Hi, the next job is a palletizing robot arm, complete with its own floor stand and a gripper for filled bags. Our customers build bagging lines. They bolt the arm down beside their roller conveyor and sell it on as part of the line, so it has to arrive as one unit that fits. We expect about 1,000 a year. It's a mid-priced product: cost counts, but a stopped line costs the customer more.

It carries 110 kg on the flange, gripper included, at 2.4 m from its turning axis. Bags weigh 25 kg as a rule and 50 at most. They're about 340 x 640 mm and 105 to 125 mm thick, woven, dusty, and must stay level throughout. It picks them off 50 mm rollers at 80 mm pitch and stacks them on 150 mm high pallets on the floor, up to 1.8 m, with the furthest bag's middle 1.8 m out. It should swing through 300° at 130°/s or better, and keep that up with full load at full reach over three shifts. A bag may need turning 270° either way.

Sites have 400 V and air at 6 bar that can sag to 4. If either fails, neither arm nor bag may drop. Drives and the connections at the base must be IP67. The tool face is ISO 9409-1-125-6-M10, because some customers fit their own tools. The fixed part gets 0.9 x 1.2 m of floor, and everything together stays under 1,400 kg for the forklift. We have our own machining, fabrication, paint and assembly. Foundries, forges, moulders, sheet-metal shops, gear cutters and electronics assemblers are all within reach.

---

**What the bag and the swing ask for**

A 50 kg bag leaves 60 kg of the 110 for the gripper. At 2.4 m the load alone has an inertia of 110 × 2.4² = 634 kg m². At 145°/s (2.53 rad/s) the bag is thrown outward at 2.4 × 2.53² = 15.4 m/s², or 770 N for 50 kg. Braking raises that to an estimated 973 N. So the swing, more than the weight, sizes the waist and the grip.

**Keeping the bag level with little mass at the tip**

| Question | Choice | What loses, and why |
|---|---|---|
| Level flange | Two levelling parallelograms and one turning axis at the wrist | A powered tilt axis must hold 110 × 9.81 × 0.22 = 237 N m at rest. The wrist's 167 N m gearhead can't, so a larger drive would ride at the tip |
| Drive of the upper arm | At the shoulder, through a 370 mm crank and a rod | At the elbow, 20 kg of motor and 44 kg of reducer add 64 × 9.81 × 0.945 = 590 N m to axis 2 |
| Weight of the arm | Spring balancer | Without help, axis 2 holds an estimated 2,680 N m against a rated 2,300. A counterweight that helps as much, at 0.37 m, would weigh about 317 kg and break the mass limit |
| Grip | Fingers between the rollers, pads from above | Suction leaks through woven cloth. Side clamps need 490 / (2 × 0.3) = 820 N a side at rest, on a soft bag |

The arms are 945 and 1,025 mm long. With at most 155° between them they span 1,923 mm. With 260 mm from waist to shoulder and 220 mm from wrist to flange, reach is 2,403 mm.

The 820 mm pedestal puts the shoulder 1,445 mm above the floor. About 2.0 m out, the flange face then covers 0.50 m (lower arm 85° forward, upper arm 55° down) to 2.34 m (37° forward, 19° up).

**Four drives**

| Axis | Load | Rated / peak | Speed, motor speed |
|---|---|---|---|
| 1 waist | 634 × 2.53 / 0.5 s = 3,200 N m, load alone | 1,850 / 5,500 N m | 145°/s, 3,870 rpm |
| 2 lower arm | 2,680 N m of weight, 1,580 after the balancer (estimates) | 2,300 / 6,500 N m | 110°/s, 3,390 rpm |
| 3 upper arm | 1,360 N m of weight (estimate) | 2,300 / 5,000 N m | 120°/s, 3,700 rpm |
| 4 flange | about 7 kg m², up to speed in 0.3 s at rated torque | 165 / 400 N m | 400°/s, 3,800 rpm |

All motors are for 400 V and may run to 4,000 rpm. Three are alike, at 4.7 kW, which keeps spares simple, though the waist's will have to be stronger. Both shoulder reducers are rated at 3,136 N m.

The balancer holds two nested springs of 14.8 N/mm together. At full lean they are 354 mm shorter than free and pull with 5.2 kN on a 219 mm lever, or 1,150 N m. They are wound in opposite hands so that their coils can't catch.

**A waist with a free middle**

The cables must rise through the turning axis, so the reducer is hollow and its motor stands beside it, driving a 108-tooth gear with a 24-tooth pinion. The reducer's own bearings carry the arm. They take 20,580 N m of tilt against an estimated 14,800 with both shoulder drives at their peak.

Past ±165° a pin under the frame meets a post on the base. In a full-speed overrun the post bends and is replaced, which protects the castings.

**Holding a bag that is thrown outward**

Each jaw has eight 12 mm fingers at 80 mm pitch. They leave 9 mm to the rollers on either side. With 50 kg and the pads' thrust, a finger carries 1,750 / 16 = 109 N. Even at its tip that is 109 × 145 / 170 mm³ = 93 MPa; at its screw hole, where half the bending is left on 66 mm³, it's 120 MPa, against 210 at yield; fatigue at that notch must still be worked out.

At 4 bar a 63 mm cylinder pulls with 1,120 N on an effective 83 mm, so it holds its jaw with 93 N m; the swing asks an estimated 85. That's too close for a 50 kg bag, and trapped air leaks away, so before release each jaw needs a mechanical lock that holds without air. Its holding force has to be worked out. Pads and fingers hold the bag lengthwise with an estimated 1,150 N at 4 bar, against 973; on dusty cloth that has to be measured. Without air the pads let go, and a bag that slides out could hit someone, so each jaw has a bag stop at both ends, 10 mm clear of a 640 mm bag. With no friction at all, the two at one end take 973 / 2 = 487 N each. Even at the tip, 149 mm from the screws, that is 487 × 149 / 533 mm³ = 136 MPa, where 6061-T6 yields at about 240. A bag that slides into them strikes harder; that blow must be worked out before release. The stops swing in 20 mm above the rollers and need 20 mm between the ends of bags on the pallet. They weigh 1.6 kg together. With them the gripper may weigh 58 kg, so the locks may add 2 kg at most. The pads have 20 mm of travel either way from a 117 mm bag.

**Cables and hoses that turn with the arm**

The 28 mm trunk lies in the base as a 2.2 m flat spiral. Its upright part is tied to a rod that turns with the waist, so the spiral winds and the trunk hardly twists. One branch runs inside both arms to the wrist. The gripper's hose and cable end at a coupling there, because their loop wears first.

**Materials and processes at 1,000 a year**

| Pieces | Material | Process and what it asks |
|---|---|---|
| Base, frame, waist housing, gear covers, arms, crank, rod, links | ductile iron | sand cast: draft, cored rooms, raised bosses so that only seats and holes are machined |
| Rocker, wrist housing, connector box | aluminium A356 | sand cast; light where it moves |
| Four motor covers | aluminium A380 | die cast: even 3 mm wall, 3° draft |
| The arm's shafts, pins, studs | 42CrMo4 | turned, bearing seats ground |
| Waist gears | 42CrMo4 | hobbed |
| Pedestal | mild steel S235 | sawn tube and laser-cut plate, welded; foot seats milled afterwards in one plane |
| Gripper frame, bag stops | aluminium 6061-T6 | sawn bar and laser-cut plate |
| Fingers | stainless steel 304 | bent rod |
| Balancer springs | spring steel | coiled, ends ground |
| Flat gaskets | NBR, foam | steel-rule die |

Welded arms would need no patterns, but each would need long seams and straightening. At this volume a pattern is soon spread thin. Motors, reducers, bearings, seals, cylinders and valves are bought.

**Building it and keeping it running**

The robot is built upward on a stand: base, waist, frame, both arms with their drives, wrist, links, balancer. The harness goes in next, base and connector box are closed, and the robot is lowered onto the pedestal's two guide sleeves. The gripper is built on a bench and comes off in one piece, leaving its adapter behind. The elbow, wrist and rocker bearings each have their own setting nut.

**Check against the brief**

The model doesn't have the changes needed before release yet: its jaws lack the locks, and it still has the 4.7 kW waist motor, the short gripper loop and the trunk's tight bend.

| Target | Verdict |
|---|---|
| 110 kg with gripper | To be weighed: gripper 52 to 58 kg, up to 60 with the locks; a 50 kg bag then leaves nothing to spare |
| 2.4 m reach | Met, 2,403 mm |
| Bags stay level | Met by the linkage: its links match the arms' 945 and 1,025 mm, and the short sides within each parallelogram are equal |
| Bag size | Met: 369 mm between centring plates, 660 mm between bag stops, 97 to 137 mm thick. A 640 mm bag must lie within 10 mm of the middle lengthwise when the gripper comes down, as even the open stops reach 12 mm across its ends. Whether the conveyors place bags so closely must be asked of the buyer; if not, the stops must open wider |
| 50 mm rollers at 80 mm pitch | Met, 9 mm a side |
| Floor pallet to 1.8 m | Met: letting go needs the flange at 0.54 m and it reaches 0.50; the stack can reach about 2.0 m |
| 300° at 130°/s | Met, 330° at 145°/s |
| That pace at full load and reach, three shifts | Missed: the waist motor would exceed its rated torque, so a stronger one must be in before release. Until then the controller slows the swing so far that the motor's effective torque over a cycle stays within its rated 15 N m. The new motor can grow only in length, as the crank passes close beside it; its size, and whether the reducer bears it, must be worked out over the whole cycle, and so must the life of the shoulder reducers and pivot bearings |
| Turning a bag 270° | Missed: the flange turns 300°, but the gripper's loop then bends to a radius of about 23 mm where 47 is usual. Before release it must be made longer, to keep 47 mm and clear the jaws, and then be tested |
| 4 to 6 bar air | To be tested with the locks in; without them the jaw margin at 4 bar is only 9% |
| No drop on failure | Arm met: 35 N m brake × 185 = 6,475 N m against 2,680. Bag missed until the jaws have locks: their valve keeps its state, but trapped air leaks away, and without it the pads no longer hold the bag lengthwise. The bag stops bear a steady 973 N there, but a blow isn't shown yet; whether a slack bag can work past them is to be tested |
| IP67 drives and base connections | To be tested; the gripper's valves bear splashes only |
| ISO 9409-1-125-6-M10 | Met: six M10 on 125 mm, recess 80 mm, dowel hole 10 mm |
| 0.9 × 1.2 m of floor | Met, 0.75 × 1.08 m before plugs; they and their cables have 0.12 m left |
| Under 1,400 kg | Estimated 1,190 kg; heavy castings could bring 1,250. To be weighed with the control cabinet, which isn't in the model yet |
| One unit, by forklift | Stand, arm and gripper bolt together; where the forks go and how the arm is folded must be worked out before release |
| Mid price | Not costed yet; it must be before release |

One more weak spot: at the very end of the waist's travel the trunk bends to a radius of about 47 mm, where 75 is usual. Before release it must get a path that keeps 75 mm; then its life needs a test.

design.py (build123d, millimetres) builds the pieces and their assembly, and ends with product, the parts list, where each made piece names the folder of its shop programs. Its other words: bodies: what moves as one, the first standing still; joins: how the copies of a body hold; joints: a tree, each at 0 in the pose drawn; loops: pins that close a linkage; couples: gears, screws, belts and cables; springs: their two ends; order: each copy with the way it comes from, and how far; show: about six seconds of the product at work; stands: false if it is held, hung or bolted down; mounted: what a wall, door or bench holds; carries: the load of its use; yearly: how many are made in a year; spec: the ratings, loads, sizes and flows of such a product; drives: what moves each axis; tools: tool points with their payload; harnesses: wires and cables with their ends, holds and runs, cut to length. Part 1 of 6:

FILE: design.py
"""Four-axis bag palletizing robot, 110 kg at 2.4 m, with its pedestal and pneumatic claw."""

import math
from bisect import bisect
from collections import namedtuple
from itertools import accumulate

from build123d import *


# Links are drawn in side view: X and Y lie in the arm's plane, Z runs along the hinges toward the robot's right.
Boss = namedtuple("Boss", "at r root face")  # drafted boss along Z with a machined face
Seat = namedtuple("Seat", "at d mouth floor")  # machined bore along Z with a lead-in
Holes = namedtuple("Holes", "places d depth kind pitch", defaults=("drill", None))  # kind: drill, flat, sink, ream or tap
Motor = namedtuple("Motor", "flange corner plate flats length spigot circle screw shaft stub key cover power pinion")
Taper = namedtuple("Taper", "bore outside width cone cup")
Spacer = namedtuple("Spacer", "bearing bore length spread")  # between the cups of a pair; its grease holes lie spread degrees from its set screw

FLIP = Rot(180, 0, 0)
UPRIGHT = Rot(-90, 0, 0)  # stands a Z axis up in side view
ALONG_X = Rot(0, 90, 0)
ON_FACE = (Align.CENTER, Align.CENTER, Align.MIN)
UNDER_FACE = (Align.CENTER, Align.CENTER, Align.MAX)
ORIGIN = (0, 0)


def polar(r, angle, about=ORIGIN):
    return about[0] + r * math.cos(math.radians(angle)), about[1] + r * math.sin(math.radians(angle))


def shifted(a, b):
    return a[0] + b[0], a[1] + b[1]


def spaced(count, first=0):
    return [first + 360 * k / count for k in range(count)]


def bolt_circle(d, angles, z=0):
    return [Pos(*polar(d / 2, a), z) for a in angles]


def corners(x, y):
    return [(x, y), (-x, y), (-x, -y), (x, -y)]


def on_top(points, z):
    return [Pos(*p, z) for p in points]


def from_below(points, z):
    return [Pos(*p, z) * FLIP for p in points]


def radial(r, angles, z=0, about=ORIGIN):
    return [Pos(*about, z) * Rot(0, 0, a) * Pos(r, 0) * ALONG_X for a in angles]


def spot_faces(places, d, depth=3):
    """Flat-bottomed holes whose floors lie at these places."""
    return Holes([place * Pos(0, 0, depth) for place in places], d, depth, "flat")


def mirrored(half):
    return half + [(-x, y, r) for x, y, r in half[::-1]]


# ---------------------------------------------------------------- general
DRAFT, BLEND = 1.5, 2
SLOPE = math.tan(math.radians(DRAFT))
LEAD = 0.8  # lead-in chamfer
PLAY = 0.04  # slip fits, off the shaft
TIGHT = 0.05  # press fits that a screw or collar also holds, on the shaft
FORCED = 0.09  # press fits that hold alone, on the shaft
SNUG = 0.02  # ball and spherical roller bearings: m6 on the shaft, N7 in the bore
SLIDING = 0.02  # bearing rings that a nut sets or that float: g6 on the shaft, G7 in the bore
LIGHT = 0.014  # the links' small ball bearings: m5 on the shaft
SQUEEZED = 0.8  # what the screws leave of a flat gasket's thickness
SPIGOT_PLAY = 0.16  # on the large spigots of the reducers
GRIP = 0.04  # press fits of gears and of the cups of tapered roller bearings
PITCH = {3: 0.5, 4: 0.7, 5: 0.8, 6: 1, 8: 1.25, 10: 1.5, 12: 1.75, 16: 2, 20: 2.5, 24: 3}
CLEAR = {3: 3.4, 4: 4.5, 5: 5.5, 6: 6.6, 8: 9, 10: 11, 12: 13.5, 16: 17.5, 20: 22, 24: 25}
CAP_HEAD = {3: (5.5, 2.5), 4: (7, 3), 5: (8.5, 4), 6: (10, 5), 8: (13, 6), 10: (16, 8), 12: (18, 10), 16: (24, 14), 24: (36, 19)}  # ISO 4762
SET_SCREW_L = 8
FIXTURE_D = 6.6  # holes by which castings are screwed down for machining

# ---------------------------------------------------------------- axes and pose
SHOULDER = (260, 625)
LOWER_ARM, UPPER_ARM, CRANK = 945, 1025, 370
WRIST_OUT, FLANGE_DROP = 220, 190
REAR_LEG, FRONT_LEG = (-280, 115), (280, 210)  # short sides of the two levelling parallelograms
BASE_FRONT = 270
AXIS_1, AXIS_2, AXIS_3 = -110, 36, 31
RANGE_1, RANGE_2, RANGE_3, RANGE_4 = (-165, 165), (-40, 85), (-20, 120), (-300, 300)
ELBOW = polar(LOWER_ARM, 90 - AXIS_2, SHOULDER)
WRIST = polar(UPPER_ARM, -AXIS_3, ELBOW)
CRANK_PIN = polar(CRANK, 180 - AXIS_3, SHOULDER)
HORN = shifted(SHOULDER, REAR_LEG)
EAR = shifted(SHOULDER, (25, 218))  # the balancer's lower pin
EAR_FLAT = 33  # the frame stands on it while its deck is faced

# ---------------------------------------------------------------- pedestal
PEDESTAL_X, PEDESTAL_Y, PEDESTAL_H = 630, 720, 820
TUBE, TUBE_R = 90, 8
TUBE_WALL = 5
FLOOR_T, FLOOR_RIM, FLOOR_LEDGE = 12, 60, 25
TOP_T = 25
TOP_HOLE = 300
FOOT_SEAT_D, FOOT_SEAT_T = 156, 23.5  # seats for the robot's feet, milled in one plane after welding
TOP_Z = PEDESTAL_H - FOOT_SEAT_T
LEG_H = TOP_Z - FLOOR_T
LEG_X, LEG_Y = (PEDESTAL_X - TUBE) / 2, (PEDESTAL_Y - TUBE) / 2
RAIL_X, RAIL_Y = PEDESTAL_X - 2 * TUBE, PEDESTAL_Y - 2 * TUBE
GUSSET, GUSSET_T = [(0, 0), (50, 0), (50, 10), (10, 80), (0, 80)], 10
ANCHOR = 16
ANCHORS = [*corners(PEDESTAL_X / 2 + 32, 125), *corners(125, PEDESTAL_Y / 2 + 32), *corners(PEDESTAL_X / 2 + 22, PEDESTAL_Y / 2 + 22)]
VENT_D = 6  # lets the air out of welded tubes

# ---------------------------------------------------------------- motors
# The large motors have the round flange FF165 of IEC 60072.
LARGE = Motor(flange=None, corner=200, plate=14, flats=140, length=215, spigot=130, circle=165, screw=10, shaft=28, stub=42, key=8, cover=28, power=23,
              pinion=(41, 12))
SMALL = Motor(flange=100, corner=129, plate=10, flats=92, length=120, spigot=80, circle=115, screw=6, shaft=19, stub=33, key=6, cover=16, power=17,
              pinion=(19, 14))
SPIGOT_H, KEY_RISE = 8, 3
SOCKET_BACK, SOCKET_H = 22, 14
GASKET_T, COVER_WALL, COVER_RIM, COVER_NOTCH, SHIELD_T = 1, 3, 4, 12, 7
COVER_GAP = SQUEEZED * GASKET_T
MOTOR_BOLTS, COVER_BOLTS = spaced(4, 45), spaced(4, 22.5)
CORD, GROOVE_DEPTH, GROOVE_W = 3, 2.4, 4  # O-rings

# ---------------------------------------------------------------- waist drive, heights above the base face
WAIST_SEAT, WAIST_SHAFT_TOP, WAIST_BOLT_FACE = 175, 277, 258
WAIST_SHAFT_D, WAIST_HOLLOW = 296, 138
WAIST_CASE_D, WAIST_FLANGE_D, WAIST_FLANGE, WAIST_CASE = 380, 440, (216, 250), (203, 276)
WAIST_SHAFT_CIRCLE, WAIST_CASE_CIRCLE = 206, 410
WAIST_RACE_D, WAIST_RACE = 280, (215, 245)  # the case's pin ring, between the two main bearings
DRAIN_ANGLE, DRAIN_R, DRAIN_Z = 30, 58, 150  # the oil leaves the reducer by its hollow, and the base between two groups of bolts
WAIST_SHAFT_BOLTS = [a + b for a in spaced(3, DRAIN_ANGLE + 60) for b in (-32, -16, 0, 16, 32)]
MODULE, GEAR_TEETH, PINION_TEETH, BACKLASH = 2.5, 108, 24, 0.15
GEAR_Z, GEAR_W, GEAR_BORE, GEAR_KEY, PINION_W = 280, 16, 120, 12, 24
# The centre gear's sleeve runs in oil on two ball bearings: a 6824 in the reducer, a 6820 in the housing's roof.
INPUT_BEARING, GEAR_BEARING, GEAR_FLOAT = (120, 150, 16), (100, 125, 13), 0.3
INPUT_BEARING_Z, GEAR_BEARING_Z = WAIST_BOLT_FACE - INPUT_BEARING[2], GEAR_Z + GEAR_W + 1
INPUT_BORE, INPUT_TEETH_D, INPUT_TEETH = 84, 170, (WAIST_BOLT_FACE + 3, WAIST_BOLT_FACE + 15)
OIL_WAY_D, OIL_WAY_R, OIL_WAY_Z = 10, 84, 195  # three lead from the reducer's gear pocket past the lower bearing into its hollow
MOTOR_1_R, MOTOR_1_ANGLE = MODULE * (GEAR_TEETH + PINION_TEETH) / 2, 120
MOTOR_1 = polar(MOTOR_1_R, MOTOR_1_ANGLE)
WAIST_CASE_BOLTS = spaced(18, MOTOR_1_ANGLE + 10)[1:-1]
RATIO_1, RATIO_2, RATIO_4 = 35.61, 185, 57
CABLE_TUBE_D, CABLE_TUBE_BORE, CABLE_TUBE_FOOT, CABLE_TUBE_EDGE = 70, 60, 145, 1.5
COLLAR_D, COLLAR_TOP, TUBE_SEAL_Z = 96, WAIST_SEAT + 5, 156
COLLAR_SCREWS = [polar(42, a) for a in spaced(3, DRAIN_ANGLE + 60)]
WAIST_SEAL = (CABLE_TUBE_D, 90, 7)
PLUG, PLUG_PITCH, PLUG_L, GREASE_PLUG = 16, 1.5, 12, 6
FACE_SEALS = (170, 230)  # O-rings inside and outside the output bolts of each large reducer

# ---------------------------------------------------------------- base
FOOT_H, FOOT_R, FEET = 8, 34, corners(208, 248)
BASE_TOP = 180
BASE_ROWS = [(-42, -308, 308, -353, 353, 6), (58, -302, 302, -347, 347, 6), (80, -287, 287, -331, 331, 5.5), (106, -205, 205, -222, 222, 2.7),
             (128, -166, 166, -166, 166, 2), (150, -161, 161, -161, 161, 2), (240, -151, 151, -151, 151, 2)]
BASE_ROOF = 130
BASE_ROOM = [(0, -20), (215, -20), (215, 62), (205, 74), (135, 98), (115, BASE_ROOF), (0, BASE_ROOF)]  # the harness lies in it in a spiral
BASE_POCKET = [(282, -120, 40), (282, 120, 40), (142, 260, 40), (-142, 260, 40), (-282, 120, 40), (-282, -120, 40),
               (-75, -327, 40), (75, -327, 40)]
BASE_POCKET_H = 58
BASE_COVER, BASE_COVER_T = [(66, -346, 40), (301, -111, 40), (301, 111, 40), (132, 280, 40)], 2  # one half
BASE_COVER_SCREWS = [(s * x, y) for s in (1, -1) for x, y in ((40, -337), (292, -85), (292, 85), (100, 270))]
DRAIN_D = 10
BASE_REAR, HUMP_W, HUMP_H, HUMP_EDGE = 355, 448, 160, 16
HUMP = [(110, 90, 24), (140, 170, 80), (140, 320, 38), (HUMP_W / 2, 320, 24), (HUMP_W / 2, BASE_REAR + 40, 24)]  # one half: it sweeps out behind the bolts
DIMPLES, DIMPLE_R = [(-30, -238, 100), (0, -280, 90)], 55  # the floors of two shallow dimples in the front slope
TUNNEL_W, TUNNEL = 210, (24, 100, 142)  # floor, low roof, high roof
BASE_BOLTS, BASE_BOLT_FACE = [*corners(240, 222), *corners(182, 280)], 47.5
SLEEVE_D, SLEEVE_H, SLEEVES = 25, 16, [FEET[0], FEET[2]]  # guide sleeves
STOP_R, STOP_FOOT_R, STOP_FOOT, STOP_SPAN = 275, 260, 108, 116  # the pin's circle; the post's foot stands further in
STOP_PAD = [(STOP_FOOT_R, s * STOP_SPAN / 2, 36) for s in (-1, 1)]
BASE_SEATS = [Seat(ORIGIN, WAIST_SHAFT_D, BASE_TOP, WAIST_SEAT), Seat(ORIGIN, CABLE_TUBE_D, WAIST_SEAT, CABLE_TUBE_FOOT - 0.5)]
OIL_DRAIN = radial(163, [DRAIN_ANGLE], DRAIN_Z)
EARTH_FLANK, EARTH_Z, EARTH_PAD = HUMP_W / 2, 120, 16  # the earth strap between base and connector box lies on bare, milled pads
BASE_EARTH = Pos(EARTH_FLANK, BASE_REAR - 12, EARTH_Z) * ALONG_X
STOP_DOWEL = (20, 40)
BOX_BOLTS = [Pos(x, BASE_REAR, z) * UPRIGHT for x in (-123, 123) for z in (45, 125)]
BASE_CLAMP = Pos(-191, 145, BASE_POCKET_H) * FLIP * Rot(0, 0, 135)  # holds the outer end of the harness's spiral
BASE_NOTCHES = Holes(from_below([(0, -350), (305, 0), (-305, 0)], FOOT_H), 14, 7, "flat")  # they mark the base's axes
BOLT_WELL = [(0, BASE_BOLT_FACE + 3), (22.5, BASE_BOLT_FACE + 3), (24.5, 110), (0, 110)]
BASE_HOLES = [Holes(on_top(BASE_BOLTS, BASE_BOLT_FACE + 3), 44, 3, "flat"), Holes(on_top(BASE_BOLTS, BASE_BOLT_FACE), CLEAR[24], BASE_BOLT_FACE + 2),
              Holes(from_below(SLEEVES, 0), SLEEVE_D, SLEEVE_H / 2 + 1, "ream"),
              Holes(bolt_circle(WAIST_SHAFT_CIRCLE, WAIST_SHAFT_BOLTS, WAIST_SEAT), 16, 31, "tap"), Holes(on_top(COLLAR_SCREWS, WAIST_SEAT), 5, 13, "tap"),
              Holes(OIL_DRAIN, PLUG, 20, "tap", PLUG_PITCH), Holes(OIL_DRAIN, 12, 110),
              Holes(on_top([polar(DRAIN_R, DRAIN_ANGLE)], WAIST_SEAT), 10, WAIST_SEAT - DRAIN_Z),
              Holes([BASE_EARTH], 6, 12, "tap"),
              Holes(from_below(BASE_COVER_SCREWS, FOOT_H), 6, 12, "tap"), Holes(BOX_BOLTS, 8, 18, "tap"), Holes([BASE_CLAMP], 6, 12, "tap"),
              Holes(on_top([pad[:2] for pad in STOP_PAD], STOP_FOOT), 16, 32, "tap"),
              Holes(on_top([(STOP_FOOT_R, 0)], STOP_FOOT), STOP_DOWEL[0], STOP_DOWEL[1] / 2 + 1, "ream")]
# In a full-speed overrun (3.4 kJ) the steel post bends over by some 20 degrees at 100 to 130 kN, and is replaced; pin, dowel and screws bear more.
STOP_POST_T, STOP_LEAN, STOP_NECK = 58, 10, 120  # it leans outward, round the waist housing, up to its head
STOP_REACH = STOP_NECK * math.tan(math.radians(STOP_LEAN))
STOP_HEAD_OUT, STOP_TOP = 60, 178
STOP_SIDE = [(-STOP_POST_T / 2, -10, 0), (STOP_POST_T / 2, -10, 0), (STOP_REACH + STOP_POST_T / 2 - 1, STOP_NECK - 6, 12), (STOP_HEAD_OUT, STOP_NECK + 4, 8),
             (STOP_HEAD_OUT, STOP_TOP - 16, 10), (30, STOP_TOP, 20), (STOP_REACH - STOP_POST_T / 2, STOP_TOP, 6), (STOP_REACH - STOP_POST_T / 2, STOP_NECK, 60)]
STOP_HALF, STOP_BOLT_FACE, STOP_BUFFER = 80, 32, (20, 151, 29)
STOP_FRONT = [(STOP_HALF, -20, 0), (STOP_HALF, 34, 6), (25, 36, 12), (24, STOP_NECK - 10, 16), (STOP_BUFFER[2], STOP_NECK + 2, 10),
              (STOP_BUFFER[2], STOP_TOP + 10, 0)]  # one half
STOP_BUFFERS = on_top([STOP_BUFFER[:2]], STOP_BUFFER[2]) + from_below([STOP_BUFFER[:2]], -STOP_BUFFER[2])
STOP_BOLTS = [Pos(0, STOP_BOLT_FACE, s * STOP_SPAN / 2) * UPRIGHT for s in (-1, 1)]
STOP_MARK = Pos(17, STOP_TOP - 2.5) * UPRIGHT * Rot(0, 0, 90)
STOP_PIN_D, STOP_PIN_H, STOP_SHANK_D, STOP_SHANK_H = 46, 52, 50, 84
STOP_COLLAR, STOP_BOSS_R = (56, 4), 42
BUFFER, ARM_BUFFER, END_BUFFER, FRONT_BUFFER, BUFFER_STUD = (40, 15), (50, 22), (50, 35), (80, 40), 12  # diameter and height

# ---------------------------------------------------------------- connector box and boards
# The box carries the section of the base's hump on to the rear; its lid lies flush in a rebate.
BOX_W, BOX_H, BOX_Z, BOX_CORNER = HUMP_W, HUMP_H - FOOT_H, FOOT_H, 28
BOX_L, BOX_BROW = 280, 16  # from the base to the socket panel, and from there to the rear face
BOX_T, BOX_FRONT_T, BOX_RIM_T = 7, 15, 24
BOX_ROOM = (BOX_W - 20, BOX_L - BOX_FRONT_T - BOX_T, 20)
LID, LID_R, LID_T, LID_LAND = (400, 264), 26, 4, 22
LID_GASKET_T, LID_SPACER, LID_PLAY, LID_SCREW_L = 3, (5.3, 10, 0, 2), 0.5, 16
LID_Z = BOX_H - LID_T
REBATE_Z = LID_Z - LID_SPACER[3]
PANEL_RECESS, PANEL_R, PANEL_MID = (372, 98), 12, 75  # sockets and buttons lie sunk in it
BONDED_SEAL = (8.7, 14, 0, 1)  # under the M8 screws
ENTRY, ENTRY_CUT, ENTRY_SCREWS, ENTRY_Z = (147, 58, 17), (112, 46, 10), corners(65, 16), 51  # split cable entry frame, size 24
BUTTON_XS, BUTTON_Z, BUTTON_CUT, BUTTON_TAIL = (-165, -135, -105, -75), 45, 16, 24  # brake release
LID_SCREWS = [*((x, s * (LID[1] / 2 - 9)) for s in (1, -1) for x in (-170, -85, 0, 85, 170)), *((s * (LID[0] / 2 - 9), y) for s in (1, -1) for y in (-85, 0, 85))]
PANEL_Z, POWER_X, SIGNAL_X, TOOL_X, AIR_X = 95, 20, 150, -90, -150  # sockets in the rear wall
POWER_FLANGE, POWER_CUT, POWER_SCREWS = (140, 43), (112, 35, 4), corners(65, 16)  # bulkhead housing of size 24B
ROUND_CUT, AIR_CUT = 20, 16
SOCKET_TAIL = 14
BOARD_T, BOARD_LIFT = 1.6, 10
MEASURE_BOARD, MEASURE_AT = (100, 150), (124, -20)
BRAKE_BOARD, BRAKE_AT = (70, 110), (-139, -48)
BOARD_EDGE = 5
LINK_HEADER, BATTERY_HEADER, RESOLVER_HEADERS = (18, 62), (-30, 62), [(-43, y) for y in (18, -8, -34, -60)]  # pin 1
BRAKE_INLET, BRAKE_HEADERS, BRAKE_OHMS = (6, 46), [(28, y) for y in (27, 9, -9, -27)], (30, 30, 30, 60)
BUTTON_HEADER = (-20, 20)
BATTERY, BATTERY_AT, BATTERY_POST, STRAP, STRAP_T, STRAP_SPAN = (29, 52, 14.5), (48, 81), 16, (68, 30), 2, 56  # two AA cells
BATTERY_PAD_T, EARTH_POST = 2, 12
WELD_FLANGE, WELD_FLANGE_T = 2, 0.8  # the rim at the foot of the lid's weld bush

# ---------------------------------------------------------------- waist housing
DECK_Z, DECK_TOP = 292, 340
HOUSING_FOOT, HOUSING_TOP, HOUSING_R, HOUSING_FOOT_R = 215, DECK_Z - 3, 246, 236
GEAR_ROOM_R, GEAR_ROOF, DOME_R, DOME_TOP = 142, 298, 156, GEAR_Z + LARGE.stub  # the gears' room rises into the frame's deck
AIR_ROOM = [(76, GEAR_ROOF - 4), (113, GEAR_ROOF - 4), (110, GEAR_ROOF + 8), (79, GEAR_ROOF + 8)]  # cast into the roof; the oil expands into it
ROOF_SEAT_R, ROOF_SEAT_Z = (GEAR_BEARING[1] + SLIDING) / 2, GEAR_BEARING_Z + GEAR_BEARING[2] + GEAR_FLOAT
ROOF_RELIEF = [(ROOF_SEAT_R - 4, ROOF_SEAT_Z), (ROOF_SEAT_R - 4, ROOF_SEAT_Z + 1)]  # clears the bearing's inner ring
FLUTES = 24
FRAME_CIRCLE, FRAME_BOLTS, FRAME_DOWELS = 424, [0, 20, -20, 60, -60, -80, -120, -140, -160, 180, 160], [40, -100]
FRAME_DOWEL = (12, 30, 17)  # diameter, length and depth in the housing
DIAMOND_HEAD, DIAMOND_SPIGOT = 16, (8, 12)  # the second is a shouldered diamond pin, square to the line between the two
FRAME_BOLT_FACE = 322
LAND_R, LAND_W, LAND_GAP = 216, 56, 32  # the frame's seat runs round to within so many degrees of the motor
MOTOR_PAD = [(110, -80, 5), (240, -80, 40), (240, 80, 40), (110, 80, 5)]
SKIRT_R, CASE_ROOF, SEAL_R, SEAL_FLOOR = WAIST_FLANGE_D / 2 + 2, WAIST_CASE[1] + 2, WAIST_SEAL[1] / 2, DOME_TOP - WAIST_SEAL[2] - 1
HOUSING_INSIDE = [(SKIRT_R, HOUSING_FOOT), (SKIRT_R, WAIST_FLANGE[1]), (WAIST_CASE_D / 2 + LEAD, WAIST_FLANGE[1]), (WAIST_CASE_D / 2, WAIST_FLANGE[1] + LEAD),
                  (WAIST_CASE_D / 2, CASE_ROOF), (GEAR_ROOM_R, CASE_ROOF), (GEAR_ROOM_R, GEAR_ROOF), (ROOF_SEAT_R + LEAD, GEAR_ROOF),
                  (ROOF_SEAT_R, GEAR_ROOF + LEAD), (ROOF_SEAT_R, ROOF_SEAT_Z), *ROOF_RELIEF, (SEAL_R - 6, ROOF_RELIEF[1][1]), (SEAL_R - 6, SEAL_FLOOR)]
HOUSING_PROFILE = [(HOUSING_FOOT_R, HOUSING_FOOT), (HOUSING_R, HOUSING_TOP), (DOME_R, HOUSING_TOP), (DOME_R - 1, DOME_TOP), (SEAL_R + LEAD, DOME_TOP),
                   (SEAL_R, DOME_TOP - LEAD), (SEAL_R, SEAL_FLOOR), *HOUSING_INSIDE[::-1]]
HOUSING_SEATS = [Seat(MOTOR_1, LARGE.spigot, DOME_TOP, DOME_TOP - SPIGOT_H - 1), Seat(MOTOR_1, 76, DOME_TOP - SPIGOT_H - 1, CASE_ROOF - 1)]
HOUSING_BOLT_FACE = 278
FILLER = polar(100, 215)  # oil is filled until it covers the centre gear, which is seen through this hole
MOTOR_1_FACE = Pos(*MOTOR_1, DOME_TOP) * Rot(0, 0, MOTOR_1_ANGLE + 90)
HOUSING_HOLES = [Holes(bolt_circle(WAIST_CASE_CIRCLE, WAIST_CASE_BOLTS, DECK_Z + 3), 20, DECK_Z + 3 - HOUSING_BOLT_FACE, "flat"),
                 Holes(bolt_circle(WAIST_CASE_CIRCLE, WAIST_CASE_BOLTS, HOUSING_BOLT_FACE), CLEAR[12], 30),
                 Holes(bolt_circle(FRAME_CIRCLE, FRAME_BOLTS, DECK_Z), 16, 29, "tap"),
                 *(Holes(bolt_circle(FRAME_CIRCLE, [a], DECK_Z), d, depth + 1, "ream") for a, (d, *_, depth) in zip(FRAME_DOWELS, (FRAME_DOWEL, DIAMOND_SPIGOT))),
                 Holes([MOTOR_1_FACE * p for p in bolt_circle(LARGE.circle, MOTOR_BOLTS)], 10, 14, "tap"),
                 Holes(radial(240, spaced(FLUTES), 240), 8, 10, "tap"), Holes(on_top([FILLER], DOME_TOP), PLUG, 22, "tap", PLUG_PITCH)]

# ---------------------------------------------------------------- zero marks
MARK, MARK_T = (20, 8), 2
HUB_MARK_R, CHEEK_MARK_R = 128, 152

# ---------------------------------------------------------------- cable clamps
CLAMP_W, CLAMP_WALL, CLAMP_FOOT = 14, 2, 3
TRUNK_D, ARM_BUNDLE_D, BRANCH_D = 28, 16, 15
CLAMP_TAP = 11
# Axis 1 doesn't twist the trunk. A rod hangs from the frame through the cable tube and ends in a hoop, to which the trunk is tied: its upright stretch
# turns with the waist as a whole, and from the hoop outward it winds and unwinds as a flat spiral on the base cover.
TRUNK_OFF, CARRIER_OFF = 9, 17  # from the axis, to the left and to the right
CARRIER_D, CARRIER_BEND, HOOP_R, HOOP_Z, HOOP_ARC, HOOP_CURL = 12, 20, 80, 29, 260, 60  # the hoop's end curls in, away from the trunk

# ---------------------------------------------------------------- shoulder, widths from the middle plane
HUB_FACE, CHEEK_IN, CHEEK_OUT, CHEEK_FACE = 90, 105, 162, 170
CASE_D = 284
OUTPUT_BOLTS = [a + b for a in spaced(3, 60) for b in (-18, 0, 18)]
OUTPUT_D, OUTPUT_CIRCLE, OUTPUT_BOLT_FACE, OUTPUT_TOP = 245, 200, 94, 112  # reducer, from its output face
CASE_FLANGE_D, CASE_FLANGE, CASE_SPAN, CASE_CIRCLE = 325, (CHEEK_FACE - HUB_FACE, 105), (12, 115), 304
CASE_BOLTS = spaced(16, 11.25)
GEAR_COVER_R, GEAR_COVER_RIM, GEAR_COVER_DOME, GEAR_COVER_H = 172, 32, 46, 48
GEAR_COVER_BOLT_FACE, MOTOR_SEAT_R = 21, LARGE.corner / 2  # the screws lie sunk in the dome
GEAR_COVER_SKIN = [(GEAR_COVER_R - SLOPE * GEAR_COVER_RIM, GEAR_COVER_RIM, 8), (128, GEAR_COVER_DOME, 120), (MOTOR_SEAT_R + 2, GEAR_COVER_DOME, 0),
                   (MOTOR_SEAT_R, GEAR_COVER_H, 0)]
GEAR_COVER_INSIDE = [(CASE_D / 2 + LEAD, 0), (CASE_D / 2, LEAD), (CASE_D / 2, 11), (128, 11), (126, 20), (LARGE.spigot / 2, 20),
                     (LARGE.spigot / 2, GEAR_COVER_H - LEAD), (LARGE.spigot / 2 + LEAD, GEAR_COVER_H)]
COVER_PLUGS = bolt_circle(232, (90, 270), GEAR_COVER_DOME - 2.5)
CHEEK_SCREWS = bolt_circle(CASE_CIRCLE, CASE_BOLTS, GEAR_COVER_BOLT_FACE)
GEAR_COVER_HOLES = [spot_faces(CHEEK_SCREWS, 20, GEAR_COVER_DOME - GEAR_COVER_BOLT_FACE), spot_faces(COVER_PLUGS, 20),
                    Holes(CHEEK_SCREWS, CLEAR[12], GEAR_COVER_BOLT_FACE + 1), Holes(COVER_PLUGS, PLUG, 27, "tap", PLUG_PITCH),
                    Holes(bolt_circle(LARGE.circle, MOTOR_BOLTS, GEAR_COVER_H), 10, 19, "tap")]

# ---------------------------------------------------------------- link pivots: stud, 3205 bearing, seal, nut and cap, from the eye's inner face
EYE_R, EYE_W, EYE_GAP, EYE_LIP = 38, 50, 2, 10
LINK_BEARING, LINK_SEAL, LINK_NUT = (25, 52, 20.6), (35, 47, 7), (25, 38, 7)
STUD_D, STUD_L, STUD_END = 30, 34, 41
STUD_SEAT = STUD_L + 3  # a screw through the wall behind the seat draws the stud in
KEEPER_D, KEEPER_T = 60, 8  # takes the wall's place where the hole runs through
NUT_PITCH = 1.5
CAP_DEPTH = EYE_W - EYE_LIP - LINK_BEARING[2]
BALANCER_BEARING = (25, 52, 23)  # the balancer's eyes have spherical roller bearings, centred on its axis, and align themselves
BALANCER_FACES = (-BALANCER_BEARING[2] / 2 - EYE_LIP, BALANCER_BEARING[2] / 2 + CAP_DEPTH)
LOWER_LINK_Z, UPPER_LINK_Z, BALANCER_MID = 240, 115, -208
BALANCER_Z = BALANCER_MID - BALANCER_FACES[0]


def behind(seat, z):
    """A place on a seat's axis that looks away from its mouth."""
    return Pos(*seat.at, z) * (FLIP if seat.mouth > seat.floor else Location())


# ---------------------------------------------------------------- frame
CHEEK_REAR, CHEEK_HOLES, LUG = 45, [(66, 485), (66, 440)], shifted(SHOULDER, (192, 75))
CHEEK_FOOT = [(CHEEK_REAR + 15, DECK_Z + 22, 15), (325, DECK_Z + 27, 20), (*LUG, 28)]
LEFT_CHEEK = [*CHEEK_FOOT, (*EAR, 42), (160, 850, -50), (*SHOULDER, 182), (CHEEK_REAR + 60, 520, 60)]
RIGHT_CHEEK = [*CHEEK_FOOT, (*SHOULDER, 182), (*HORN, 48), (CHEEK_REAR - 200, 500, -200)]
DECK_LEFT, DECK_LUG = 272, 320
DECK = [(345, -158, 20), (345, 158, 20), (245, 170, 30), (160, DECK_LEFT, 30), (-170, DECK_LEFT, 50), (-238, 110, 60), (-238, -110, 60), (-150, -225, 60),
        (-30, -DECK_LUG, 30), (30, -DECK_LUG, 30), (245, -170, 30)]
LEDGE = 423
FRONT_WALL = [(312, 320, 5), (343, 320, 5), (374, 384, 10), (420, 402, 4), (420, LEDGE, 2), (325, LEDGE, 8)]
LEFT_WINDOW, RIGHT_WINDOW = ((252, 345), 110, 50), ((235, 382), 140, 56)
CLAMP_POST, POST_SIZE = (-14, 350, TRUNK_D / 2 + CLAMP_WALL - TRUNK_OFF), (52, 44, 59)
CARRIER_TOP = CLAMP_POST[1] + POST_SIZE[1] / 2
CARRIER_SCREWS = [Pos(CLAMP_POST[0] + POST_SIZE[0] / 2, CARRIER_TOP - drop, CARRIER_OFF) * ALONG_X for drop in (8, 22)]
FRAME_BOSSES = [Boss(SHOULDER, 170, CHEEK_OUT - 10, CHEEK_FACE), Boss(SHOULDER, 170, 10 - CHEEK_OUT, -CHEEK_FACE),
                Boss(HORN, 35, CHEEK_OUT - 10, LOWER_LINK_Z - EYE_GAP), Boss(EAR, 30, 10 - CHEEK_OUT, BALANCER_Z + EYE_GAP)]
FRAME_SEATS = [Seat(SHOULDER, CASE_D, CHEEK_FACE, CHEEK_IN - 1), Seat(SHOULDER, CASE_D, -CHEEK_FACE, 1 - CHEEK_IN),
               Seat(HORN, STUD_D, LOWER_LINK_Z - EYE_GAP, LOWER_LINK_Z - EYE_GAP - STUD_SEAT),
               Seat(EAR, STUD_D, BALANCER_Z + EYE_GAP, BALANCER_Z + EYE_GAP + STUD_SEAT)]
HORN_SCREW, EAR_SCREW = behind(FRAME_SEATS[2], CHEEK_IN), behind(FRAME_SEATS[3], -CHEEK_IN)
DECK_FIXTURE = [(285, 60), (285, -60), (-150, 245), (-80, -245)]
DECK_RING, RING_FLAT = (FRAME_CIRCLE - 44, FRAME_CIRCLE + 44), 210  # the flat leaves room for the vises
STOP_BOSS_TOP = DECK_Z + 4 + STOP_SHANK_H
STOP_PIN_SEAT = Seat((0, -STOP_R), STOP_SHANK_D, DECK_Z + 3, STOP_BOSS_TOP + 1)
# Buffers meet the lower arm and the crank this far past the ends of their ranges, the front buffer sooner
OVERRUN = 3
ARM_STOP_ANGLE, ARM_STOP_R, ARM_STOP_Z, CRANK_STOP_ANGLE, CRANK_STOP_R, CRANK_STOP_Z = 270, 195, 76, 315, 174, -60
ARM_FRONT_STOP, CRANK_BACK_STOP = Pos(377, LEDGE, 30) * UPRIGHT, Pos(82, 390, -30) * Rot(0, 0, -2) * UPRIGHT
ARM_BACK_STOP = Pos(*SHOULDER) * Rot(0, 0, ARM_STOP_ANGLE) * Pos(ARM_STOP_R, END_BUFFER[1], ARM_STOP_Z) * UPRIGHT * FLIP
CRANK_FRONT_STOP = Pos(*SHOULDER) * Rot(0, 0, CRANK_STOP_ANGLE) * Pos(CRANK_STOP_R, -END_BUFFER[1], CRANK_STOP_Z) * UPRIGHT
END_STOPS = [ARM_BACK_STOP, CRANK_BACK_STOP, CRANK_FRONT_STOP]
STOP_BRACKETS = [[(-25, 0, 3), (-25, -14, 5), (16, -52, 5), (45, -52, 5), (45, -20, 5), (27, 0, 3)], [(-27, 0, 3), (-29, -55, 3), (29, -55, 3), (27, 0, 3)],
                 [(-25, 0, 3), (-25, -45, 10), (12, -45, 10), (25, 0, 3)]]  # in side view, each from its buffer's foot
TRUNK_CLAMP = Pos(-22.5, 351, CLAMP_POST[2]) * FLIP * Rot(0, 0, -90)
DECK_CLAMP = Pos(150, DECK_TOP, 20) * UPRIGHT * Rot(0, 0, 180)
MOTOR_CLAMPS = [Pos(115, DECK_TOP, -235) * UPRIGHT, Pos(130, DECK_TOP, 62) * UPRIGHT * Rot(0, 0, 160), Pos(2, DECK_TOP, -234) * UPRIGHT * Rot(0, 0, -50)]
FRAME_WELLS = [UPRIGHT * p for p in bolt_circle(FRAME_CIRCLE, FRAME_BOLTS, FRAME_BOLT_FACE + 2)]
FRAME_HOLES = [Holes(FRAME_WELLS, 26, 2, "flat"),
               Holes([UPRIGHT * p * FLIP for p in bolt_circle(FRAME_CIRCLE, FRAME_BOLTS, DECK_Z)], CLEAR[16], 32),
               Holes([UPRIGHT * p * FLIP for p in bolt_circle(FRAME_CIRCLE, FRAME_DOWELS, DECK_Z)], 12.03, DIAMOND_HEAD, "ream"),
               Holes([ARM_FRONT_STOP, *END_STOPS, *on_top([LUG], CHEEK_OUT + 5), *from_below([LUG], -CHEEK_OUT - 5)], 8, 14, "tap"),
               Holes([Pos(x, 316, -DECK_LEFT) * FLIP for x in (-110, 110)], 16, 10, "tap"), Holes(from_below(CHEEK_HOLES, -CHEEK_OUT), 12, 20, "tap"),
               Holes([Pos(*SHOULDER) * way * p for way in (Location(), FLIP) for p in bolt_circle(CASE_CIRCLE, CASE_BOLTS, CHEEK_FACE)], 12, 28, "tap"),
               Holes([TRUNK_CLAMP, DECK_CLAMP, *MOTOR_CLAMPS], 6, CLAMP_TAP, "tap"),
               Holes([EAR_SCREW, HORN_SCREW, Pos(*HORN, FRAME_SEATS[2].floor)], CLEAR[8], 50),
               Holes([Pos(0, CARRIER_TOP, CARRIER_OFF) * UPRIGHT], CARRIER_D + 0.1, POST_SIZE[1] + 1), Holes(CARRIER_SCREWS, CLEAR[5], 8)]

# ---------------------------------------------------------------- elbow and wrist pivots
# Each pair of cones slides on its shaft and is set by a nut of its own. Grease goes in at one of a hub's two plugs and out at the other.
# A hub is bored straight through in one set-up. Its two cups abut a tube that is pressed in between them and pinned by a set screw; its bore clears the cages.
ELBOW_BEARING, ELBOW_SEAL, ELBOW_NUT = Taper(50, 90, 21.75, 20, 17), (65, 90, 10), (50, 70, 11)  # 30210, KM10
ROCKER_BEARING, ROCKER_SEAL, ROCKER_NUT = Taper(40, 80, 19.75, 18, 16), (48, 80, 10), (40, 58, 9)  # 30208, KM8
WRIST_BEARING, WRIST_SEAL, PIN_NUT = Taper(35, 72, 18.25, 17, 15), (50, 72, 8), (35, 52, 8)  # 30207, KM7
FORK_IN, FORK_OUT, ELBOW_HUB, ELBOW_HUB_R, ELBOW_CONE = 75, 112, 72, 56, 59
ELBOW_NUT_Z, ELBOW_NUT_ROOM = 99, 84
ROCKER_IN, ROCKER_OUT, ROCKER_CONES = 114, 232, (127, 211)
ELBOW_FLANGE, ELBOW_CIRCLE = (100, 10), 84
PRONG_IN, PRONG_OUT, TIP_HUB, WRIST_CONE, WRIST_NUT_Z = 53, 90, 50, 38, 74
WRIST_FLANGE, WRIST_CIRCLE, WRIST_CAP_D = (80, 8), 66, 65
ELBOW_SPACER = Spacer(ELBOW_BEARING, 80, 2 * (ELBOW_CONE - ELBOW_BEARING.width), 45)
WRIST_SPACER = Spacer(WRIST_BEARING, 63, 2 * (WRIST_CONE - WRIST_BEARING.width), 30)
ROCKER_SPACER = Spacer(ROCKER_BEARING, 70, ROCKER_CONES[1] - ROCKER_CONES[0] - 2 * ROCKER_BEARING.width, 45)
SPACER_POCKET, SPACER_PORT = 2, 8
SUPPORT_BEARING, SUPPORT_Z, SUPPORT_FLOOR = (70, 100, 16), 2, 20  # 6914; its outer ring floats in the lower arm, 2 short of the floor


def through_seats(at, spacer, low, high):
    """One bore through a hub, as its two halves."""
    middle = (low + high) / 2
    return [Seat(at, spacer.bearing.outside - GRIP, high, middle - 0.5), Seat(at, spacer.bearing.outside - GRIP, low, middle + 0.5)]


def hub_holes(place, spacer, r):
    """The grease holes and the set screw's hole in a hub of this radius."""
    depth = r - spacer.bearing.outside / 2 + 3
    return [Holes([place * p for p in radial(r, angles)], GREASE_PLUG, depth, "tap") for angles in ((spacer.spread, -spacer.spread), [0])]


# ---------------------------------------------------------------- rod pivots
# The nut draws bush, bearing and spacer against a milled pad in the left ear; the bush slides in the right ear.
ROD_EYE_R, ROD_EYE, CLEVIS_PAD, CLEVIS_IN, CLEVIS_OUT = 49, 25, 28, 31, 58
ROD_BEARING, ROD_SEAL, PIN_HEAD = (35, 72, 23), (45, 62, 8), (50, 5)  # 22207
PIN_BORE, PIN_NUT_Z = ROD_BEARING[0] + SLIDING, CLEVIS_OUT + 1
CLEVIS_GAP = [(0, 0, 57), (-170, -100, 57), (90, -100, 57), (90, 40, 57)]  # room for the rod's swing

# ---------------------------------------------------------------- lower arm
TOP = (LOWER_ARM, 0)
LOWER_ROWS = [(-140, -156, 116, -86, 86, 7, 0), (70, -167, 110, -86, 86, 7, 0), (190, -172, 86, -86, 86, 6, 0), (330, -170, 84, -82, 82, 5, 0),
              (480, -161, 84, -80, 80, 5, 0), (630, -145, 84, -91, 91, 5, 0), (760, -118, 80, -105, 105, 6, 0), (870, -86, 75, -108, 108, 6, 0),
              (1017, -72, 72, -108, 108, 6, 0)]
LOWER_ROOM = [(145, -157, 80, -72, 72, 5, 0), (200, -158, 72, -72, 72, 6, 0), (330, -157, 70, -69, 69, 5.5, 0), (480, -148, 70, -67, 67, 5.5, 0),
              (630, -131, 68, -71, 71, 5, 0), (770, -102, 66, -69, 69, 5, 0)]
CRANK_ROOM_R, HUB_LEFT, HUB_SLOT, CROTCH = 205, 4, (24, 58), 715
HUB_FAN = [(260, 50, 10), (0, 60, 40), (-130, 190, 10), (-200, 0, 10), (-150, -210, 10), (70, -210, 10),
           (70, -125, 20), (260, -125, 10)]  # the harness swings in it
LOWER_WINDOW = ((560, -25), 190, 64)
LOWER_BOSSES = [Boss(ORIGIN, 136, HUB_SLOT[1] + 2, HUB_FACE + 4), Boss(TOP, 56, 85, FORK_OUT), Boss(TOP, 56, -85, -FORK_OUT)]
LOWER_SEATS = [Seat(ORIGIN, OUTPUT_D, HUB_FACE + 4, HUB_FACE), Seat(ORIGIN, SUPPORT_BEARING[1] + SLIDING, HUB_LEFT, SUPPORT_FLOOR),
               Seat(ORIGIN, 92, SUPPORT_FLOOR, HUB_SLOT[0] + 3), Seat(TOP, ELBOW_NUT_ROOM, FORK_OUT, ELBOW_NUT_Z - 1),
               Seat(TOP, ELBOW_SEAL[0], ELBOW_NUT_Z - 1, FORK_IN - 1), Seat(TOP, ELBOW_SEAL[0], -FORK_OUT, 1 - FORK_IN)]
ARM_LUG, ARM_LUG_W = [(110, 0, 2), (218, 0, 4), (218, -22, 10), (110, -60, 2)], 28  # from the face that meets the buffer
ARM_LUG_AT = Rot(0, 0, ARM_STOP_ANGLE - 90 + RANGE_2[0] - OVERRUN)
LOWER_FIXTURE = [polar(OUTPUT_CIRCLE / 2, a) for a in OUTPUT_BOLTS]  # the pilots of the output bolts' holes run through the hub
HUB_RELIEF = [(0, 76), (70, 76), (76, 82), (77, 100), (0, 100)]
LOWER_CLAMPS = [Pos(x, -35, -63) for x in (500, 620)]
ARM_BUFFERS = [Pos(x, 84, 0) * UPRIGHT for x in (335, 610)]
LOWER_HOLES = [Holes(bolt_circle(OUTPUT_CIRCLE, OUTPUT_BOLTS, HUB_FACE), 16, 37, "tap"),
               Holes([Pos(*TOP) * p * FLIP for p in bolt_circle(ELBOW_CIRCLE, spaced(6), -FORK_OUT)], 8, 18, "tap"),
               Holes(LOWER_CLAMPS, 6, CLAMP_TAP, "tap"), Holes(ARM_BUFFERS, 8, 22, "tap")]

# ---------------------------------------------------------------- crank and parallel rod
PIN = (CRANK, 0)
CRANK_PARTING = -42
CRANK_DISC = [(0, 0, 144), (215, -42, -50), (200, 60, 45), (135, 110, 40)]
CRANK_BEAM = [(*PIN, 50), (172, 124, 22), (208, 29, 22)]
CRANK_LUG = [(120, 0, 2), (198, 0, 4), (196, 24, 10), (110, 65, 2)]  # from the face that meets the buffer
CRANK_LUG_AT = Rot(0, 0, CRANK_STOP_ANGLE - 180 + RANGE_3[1] + OVERRUN)
CRANK_BOSSES = [Boss(ORIGIN, 133, -80, -HUB_FACE - 4), Boss(PIN, 40, 40, CLEVIS_OUT), Boss(PIN, 40, -40, -CLEVIS_OUT)]
CRANK_SEATS = [Seat(ORIGIN, OUTPUT_D, -HUB_FACE - 4, -HUB_FACE), Seat(PIN, PIN_HEAD[0] + 1, -CLEVIS_OUT, PIN_HEAD[1] - CLEVIS_OUT),
               Seat(PIN, ROD_SEAL[0], CLEVIS_OUT, CLEVIS_IN - 1), Seat(PIN, PIN_BORE, PIN_HEAD[1] - CLEVIS_OUT, -CLEVIS_PAD)]
SUPPORT_R = (SUPPORT_BEARING[0] + SNUG) / 2
CRANK_SPIGOT = [(0, CRANK_PARTING - 5), (62, CRANK_PARTING - 5), (58, -2), (39, -2), (39, SUPPORT_Z), (SUPPORT_R, SUPPORT_Z), (SUPPORT_R, 17 - LEAD),
                (SUPPORT_R - LEAD, 17), (0, 17)]
CRANK_HOLLOW = [(0, -100), (77, -100), (76, -68), (70, -62), (50, -60), (44, -52), (42, -20), (36, -14), (0, -14)]
CRANK_POCKET = [(280, 48, 10), (192, 106, 10), (218, 34, 10)]
CRANK_FIXTURE = [(150, 30), (125, 105), (230, 62)]
CRANK_HOLES = [Holes([FLIP * p for p in bolt_circle(OUTPUT_CIRCLE, OUTPUT_BOLTS, HUB_FACE)], 16, 30, "tap")]
ROD_ROWS = [(20, -38, 38, -21, 21, 5, 0), (110, -31, 31, -20, 20, 5, 0), (LOWER_ARM / 2, -31, 31, -20, 20, 5, 0), (LOWER_ARM - 110, -31, 31, -20, 20, 5, 0),
            (LOWER_ARM - 20, -38, 38, -21, 21, 5, 0)]
ROD_FLUTE, ROD_WEB = [(110, 0, 16), (LOWER_ARM - 110, 0, 16)], 14
ROD_BOSSES = [Boss(p, ROD_EYE_R, 0, s * ROD_EYE) for p in (ORIGIN, TOP) for s in (1, -1)]
ROD_SEATS = [seat for p in (ORIGIN, TOP) for seat in (Seat(p, ROD_BEARING[1] - SNUG, ROD_EYE, -ROD_BEARING[2] / 2),
                                                      Seat(p, ROD_SEAL[1], -ROD_EYE, 1 - ROD_BEARING[2] / 2))]
ROD_HOLES = [Holes(radial(ROD_EYE_R + 1, (130, 230)) + radial(ROD_EYE_R + 1, (50, -50), 0, TOP), GREASE_PLUG, 17, "tap")]

# ---------------------------------------------------------------- upper arm
TAIL, TIP = (-CRANK, 0), (UPPER_ARM, 0)
UPPER_ROWS = [(-420, -50, 50, -54, 54, 6, 0), (-300, -24, 90, -55, 55, 6, 0), (-200, 8, 162, -60, 60, 6, 0), (-100, 14, 226, -64, 64, 6, 0),
              (-20, 14, 240, -65, 65, 6, 0), (80, 20, 231, -65, 65, 6, 0), (200, 44, 213, -64, 64, 6, 0), (320, 48, 191, -60, 60, 6, 0),
              (500, 26, 155, -54, 54, 6, 0), (700, -5, 113, -50, 50, 6, 0), (900, -35, 71, -47, 47, 6, 0), (1076, -51, 51, -46, 46, 6, 0)]
UPPER_ROOM = [(-265, 16, 102, -47, 47, 5, 0), (-200, 18, 151, -51, 51, 5, 0), (-100, 22, 217, -55, 55, 5, 0), (-20, 22, 232, -56, 56, 5, 0),
              (80, 28, 223, -56, 56, 5, 0), (200, 52, 205, -56, 56, 5, 0), (320, 56, 183, -52, 52, 5, 0), (500, 34, 147, -46, 46, 5, 0),
              (700, 3, 105, -42, 42, 5, 0), (900, -27, 63, -39, 39, 5, 0), (968, -35, 50, -38, 38, 5, 0)]
UPPER_WEB = [(0, 0, 68), (95, 62, 25), (-105, 56, 25)]
ELBOW_MOUTH, TIP_MOUTH = ((15, 0), 490, 80), ((940, 0), 80, 46)  # openings in the underside
NOSE_SLOT = [(950, -70, 0), (1090, -70, 0), (1090, 60, 0), (1030, 60, 0), (1030, 15, 0), (950, 15, 0)]
NOSE_SLOT_W, NOSE_TUBE = 30, 86  # the cables run in it round the pivot
LEFT_SLOTS = [((85, 161), -7, 170), ((418, 116), -11, 175)]  # middle, slope, length
RIGHT_SLOTS = [((205, 143), -8, 160), ((610, 76), -11, 130), ((800, 40), -11, 120)]
SLOT_W = 42
UPPER_BOSSES = [Boss(p, r, s * (face - 22), s * face) for p, r, face in ((ORIGIN, ELBOW_HUB_R, ELBOW_HUB), (TAIL, 40, CLEVIS_OUT), (TIP, 44, TIP_HUB))
                for s in (1, -1)]
UPPER_CORES = [(ORIGIN, 78), (TIP, 60)]
UPPER_SEATS = [*through_seats(ORIGIN, ELBOW_SPACER, -ELBOW_HUB, ELBOW_HUB), *through_seats(TIP, WRIST_SPACER, -TIP_HUB, TIP_HUB),
               *[seat._replace(at=TAIL) for seat in CRANK_SEATS[1:]]]
ELBOW_SPACER_AT, WRIST_SPACER_AT = Rot(0, 0, -90), Pos(*TIP)
UPPER_CLAMPS = [Pos(40, 176, 40) * FLIP, Pos(215, 132, -38) * Rot(0, 0, -8), Pos(420, 126, 34) * FLIP * Rot(0, 0, 11)]
UPPER_HOLES = [*hub_holes(ELBOW_SPACER_AT, ELBOW_SPACER, ELBOW_HUB_R), *hub_holes(WRIST_SPACER_AT, WRIST_SPACER, NOSE_TUBE / 2),
               Holes(UPPER_CLAMPS[1:2], 6, CLAMP_TAP, "tap"), Holes(UPPER_CLAMPS[::2], 6, 28, "tap")]

# ---------------------------------------------------------------- rocker and levelling links
ROCKER_MID, ROCKER_T = 200, 48
ROCKER_OUTLINE = [(0, 0, 66), (*FRONT_LEG, 36), (*REAR_LEG, 40)]
ROCKER_WINDOW = [(0, 88, 16), (172, 180, 12), (-184, 123, 11)]
ROCKER_PANEL, ROCKER_WEB = [(-70, 80, 14), (50, 80, 14), (222, 190, 17), (-222, 114, 20)], 28  # sunk on both sides, inside a rim
ROCKER_FRONT_FACE = UPPER_LINK_Z + EYE_W + EYE_GAP
ROCKER_BOSSES = [Boss(ORIGIN, 57, ROCKER_MID, ROCKER_IN), Boss(ORIGIN, 56, ROCKER_MID, ROCKER_OUT), Boss(REAR_LEG, 30, ROCKER_MID, LOWER_LINK_Z - EYE_GAP),
                 Boss(FRONT_LEG, 26, ROCKER_MID, ROCKER_FRONT_FACE)]
ROCKER_CUPS = (ROCKER_CONES[0] + ROCKER_BEARING.width, ROCKER_CONES[1] - ROCKER_BEARING.width)
ROCKER_SPACER_AT = Pos(0, 0, sum(ROCKER_CUPS) / 2) * Rot(0, 0, -90)
ROCKER_SEATS = [*through_seats(ORIGIN, ROCKER_SPACER, ROCKER_IN, ROCKER_OUT),
                Seat(REAR_LEG, STUD_D, LOWER_LINK_Z - EYE_GAP, LOWER_LINK_Z - EYE_GAP - STUD_SEAT),
                Seat(FRONT_LEG, STUD_D, ROCKER_FRONT_FACE, ROCKER_FRONT_FACE + STUD_SEAT)]
ROCKER_WELLS = [(behind(ROCKER_SEATS[2], ROCKER_MID - ROCKER_T / 2), 13), (behind(ROCKER_SEATS[3], ROCKER_MID + ROCKER_T / 2), 8)]
ROCKER_SCREWS = [mouth * Pos(0, 0, -sunk) for mouth, sunk in ROCKER_WELLS]
ROCKER_HOLES = [*(Holes([mouth], 22, sunk, "flat") for mouth, sunk in ROCKER_WELLS), Holes(ROCKER_SCREWS, CLEAR[8], 13),
                *hub_holes(ROCKER_SPACER_AT, ROCKER_SPACER, 58.5)]
ROCKER_FIXTURE = [(-150, 36), (160, 92), (0, 184)]
LOWER_LINK_SECTION, UPPER_LINK_SECTION = (22, 14, 4, 9), (14, 14, 2, 0)  # half depth, half width, fullness, offset
LINK_NECK = 75
EYE_FLAT = 1.5

# ---------------------------------------------------------------- wrist
CUP_R, CUP_FOOT_R, CUP_FOOT, CUP_WELL = 88, 82, -130, (70, -88)
# One rounded body runs from the pivot down into the bowl round the motor; the fork's gap is taken out of it.
WRIST_ROWS = [(-50, -50, 50, -85, 85, 4.5, 0), (20, -60, 46, -88, 88, 4, 0), (90, -101, 14, -90, 90, 3.4, 0), (150, -123, -15, -89, 89, 3.2, 0),
              *((x, -128, -36, -CUP_R, CUP_R, 3.2, 0) for x in (WRIST_OUT - 10, WRIST_OUT))]
BOWL_REAR = [(0, CUP_FOOT - 5, 0), (CUP_FOOT_R + 1, CUP_FOOT - 5, 0), (CUP_R + 1, -100, 60), (CUP_R + 1, 10, 0), (0, 10, 0)]  # between the prongs
HORN_IN, HORN_OUT = 76, 106
HORN_LEAN = 17
HORN_PLANE = Plane(FRONT_LEG, polar(1, -90 - HORN_LEAN), (0, 0, 1))  # from its pin down into the bowl's wall
HORN_ROWS = [(-40, -40, 40, 78, HORN_OUT, 4, 92), (12, -42, 41, 78, HORN_OUT, 4, 92), (110, -63, 47, 78, HORN_OUT, 4, 92), (210, -83, 53, 73, 105, 3.5, 90),
             (260, -76, 50, 62, 97, 3, 80), (305, -45, 22, 66, 82, 2.5, 74)]
HORN_POCKET = [(250, 118, 10), (184, 16, 10), (240, 16, 10)]
AXIS_4 = Pos(WRIST_OUT, 0, 0) * UPRIGHT
TOOL_T = 25
GEARHEAD_Z = TOOL_T - FLANGE_DROP
GEARHEAD_D, GEARHEAD_FLANGE_D, GEARHEAD_CIRCLE, GEARHEAD_OUT = 130, 159, 145, 118
GEARHEAD_FLANGE, GEARHEAD_H = (17, CUP_FOOT - GEARHEAD_Z), 83
GEARHEAD_BOLTS = spaced(12, 15)
# Its oil drains by a plug in the flange, and is filled up to a second one, which is reached through the cup's front
WRIST_PLUG, WRIST_PLUG_PITCH, WRIST_PLUG_L, WRIST_DRAIN_Z, WRIST_LEVEL_Z = 10, 1, 8, 26, 62
GEARHEAD_PORTS = radial(GEARHEAD_FLANGE_D / 2, [0], WRIST_DRAIN_Z) + radial(GEARHEAD_D / 2, [0], WRIST_LEVEL_Z)
WRIST_BOSSES = [Boss(ORIGIN, 41, 70, PRONG_OUT), Boss(ORIGIN, 41, -70, -PRONG_OUT), Boss(FRONT_LEG, 30, HORN_OUT - 10, UPPER_LINK_Z - EYE_GAP)]
WRIST_SEATS = [Seat(ORIGIN, WRIST_CAP_D, PRONG_OUT, PRONG_IN - 1), Seat(ORIGIN, WRIST_SEAL[0], -PRONG_OUT, 1 - PRONG_IN),
               Seat(FRONT_LEG, STUD_D, UPPER_LINK_Z - EYE_GAP, HORN_IN - 1)]
BRACKET_AT, BRACKET_L, BRACKET_W, BRACKET_T = (245, 160), 290, 30, 10
BRACKET_SCREWS, BRACKET_CLAMP = [(15, 0), (45, 0)], (275, 6)
COUPLING, COUPLING_FOOT, COUPLING_AT, COUPLING_SCREWS = (16, 24, 46), 5, (125, 0), [(-25, 0), (25, 0)]  # the claw's cable and hose plug into it
BRACKET_FACE = Pos(*BRACKET_AT, HORN_IN) * FLIP
WRIST_CLAMPS = [Pos(112, -52, PRONG_IN) * FLIP * Rot(0, 0, 120), Pos(194, 88, HORN_IN) * FLIP * Rot(0, 0, 124), Pos(WRIST_OUT + CUP_R + 1, -78, 0) * ALONG_X]
HORN_PAD = Boss(tuple(WRIST_CLAMPS[1].position)[:2], 10, HORN_IN + 14, HORN_IN)
HORN_LAND = [(*FRONT_LEG, 32), (269, 160, 32)]  # on both faces; the inner one bears the keeper and the hose bracket
FRONT_PAD = ((0, -12.5), 51, 26, 90)  # bears the clamp, and the hole that leads to the level plug
WRIST_MARK = Pos(WRIST_OUT, -90, CUP_R - 4)
WRIST_HOLES = [Holes([AXIS_4 * p * FLIP for p in bolt_circle(GEARHEAD_CIRCLE, GEARHEAD_BOLTS, CUP_FOOT)], 6, 15, "tap"),
               Holes([p * FLIP for p in bolt_circle(WRIST_CIRCLE, spaced(4), -PRONG_OUT)], 6, 15, "tap"), spot_faces([WRIST_MARK], 24, 8),
               Holes([WRIST_CLAMPS[1], *(BRACKET_FACE * p for p in on_top(BRACKET_SCREWS, 0))], 6, HORN_OUT - HORN_IN + 5, "tap"),
               Holes(WRIST_CLAMPS[::2], 6, CLAMP_TAP, "tap"),
               Holes([AXIS_4 * p for p in radial(CUP_R + 1, [0], GEARHEAD_Z + WRIST_LEVEL_Z)], 16, CUP_R - GEARHEAD_D / 2 + 3)]
TOOL_D, TOOL_CIRCLE, TOOL_RECESS, TOOL_DOWEL = 160, 125, (80, 8), 10  # ISO 9409-1-125-6-M10
HUB_CIRCLE, HUB_BOLT_FACE = 56, 17
TOOL_PROFILE = [(10, TOOL_RECESS[1]), (TOOL_RECESS[0] / 2, TOOL_RECESS[1]), (TOOL_RECESS[0] / 2, LEAD), (TOOL_RECESS[0] / 2 + LEAD, 0), (TOOL_D / 2 - 1, 0),
                (TOOL_D / 2, 1), (TOOL_D / 2, 14), (68, TOOL_T + 3), (GEARHEAD_OUT / 2 + LEAD, TOOL_T + 3), (GEARHEAD_OUT / 2, TOOL_T + 3 - LEAD),
                (GEARHEAD_OUT / 2, TOOL_T), (10, TOOL_T)]
TOOL_BOLTS = spaced(6, 30)
TOOL_HOLES = [Holes([p * FLIP for p in bolt_circle(HUB_CIRCLE, spaced(6), TOOL_RECESS[1])], 17.5, HUB_BOLT_FACE - TOOL_RECESS[1], "flat"),
              Holes([p * FLIP for p in bolt_circle(HUB_CIRCLE, spaced(6), HUB_BOLT_FACE)], CLEAR[10], 9),
              Holes([p * FLIP for p in bolt_circle(TOOL_CIRCLE, TOOL_BOLTS)], 10, 15, "tap"),
              Holes([p * FLIP for p in bolt_circle(TOOL_CIRCLE, [0])], TOOL_DOWEL, 12, "ream"),
              Holes(radial(TOOL_D / 2, [BASE_FRONT + AXIS_1 - 90], 7.5), 3, 1.5)]  # the last is the zero mark of axis 4

# ---------------------------------------------------------------- balancer, lengths from the elbow
CAN_D, CAN_START, CAN_END = 170, 85, 535
GLAND_WELL_R, GLAND_WELL = 45, 4
CAN_BORE, CAN_THREAD, CAN_PITCH, GLAND_IN, GLAND_T = 154.5, 158, 2, 18, 8  # the bore is honed after welding
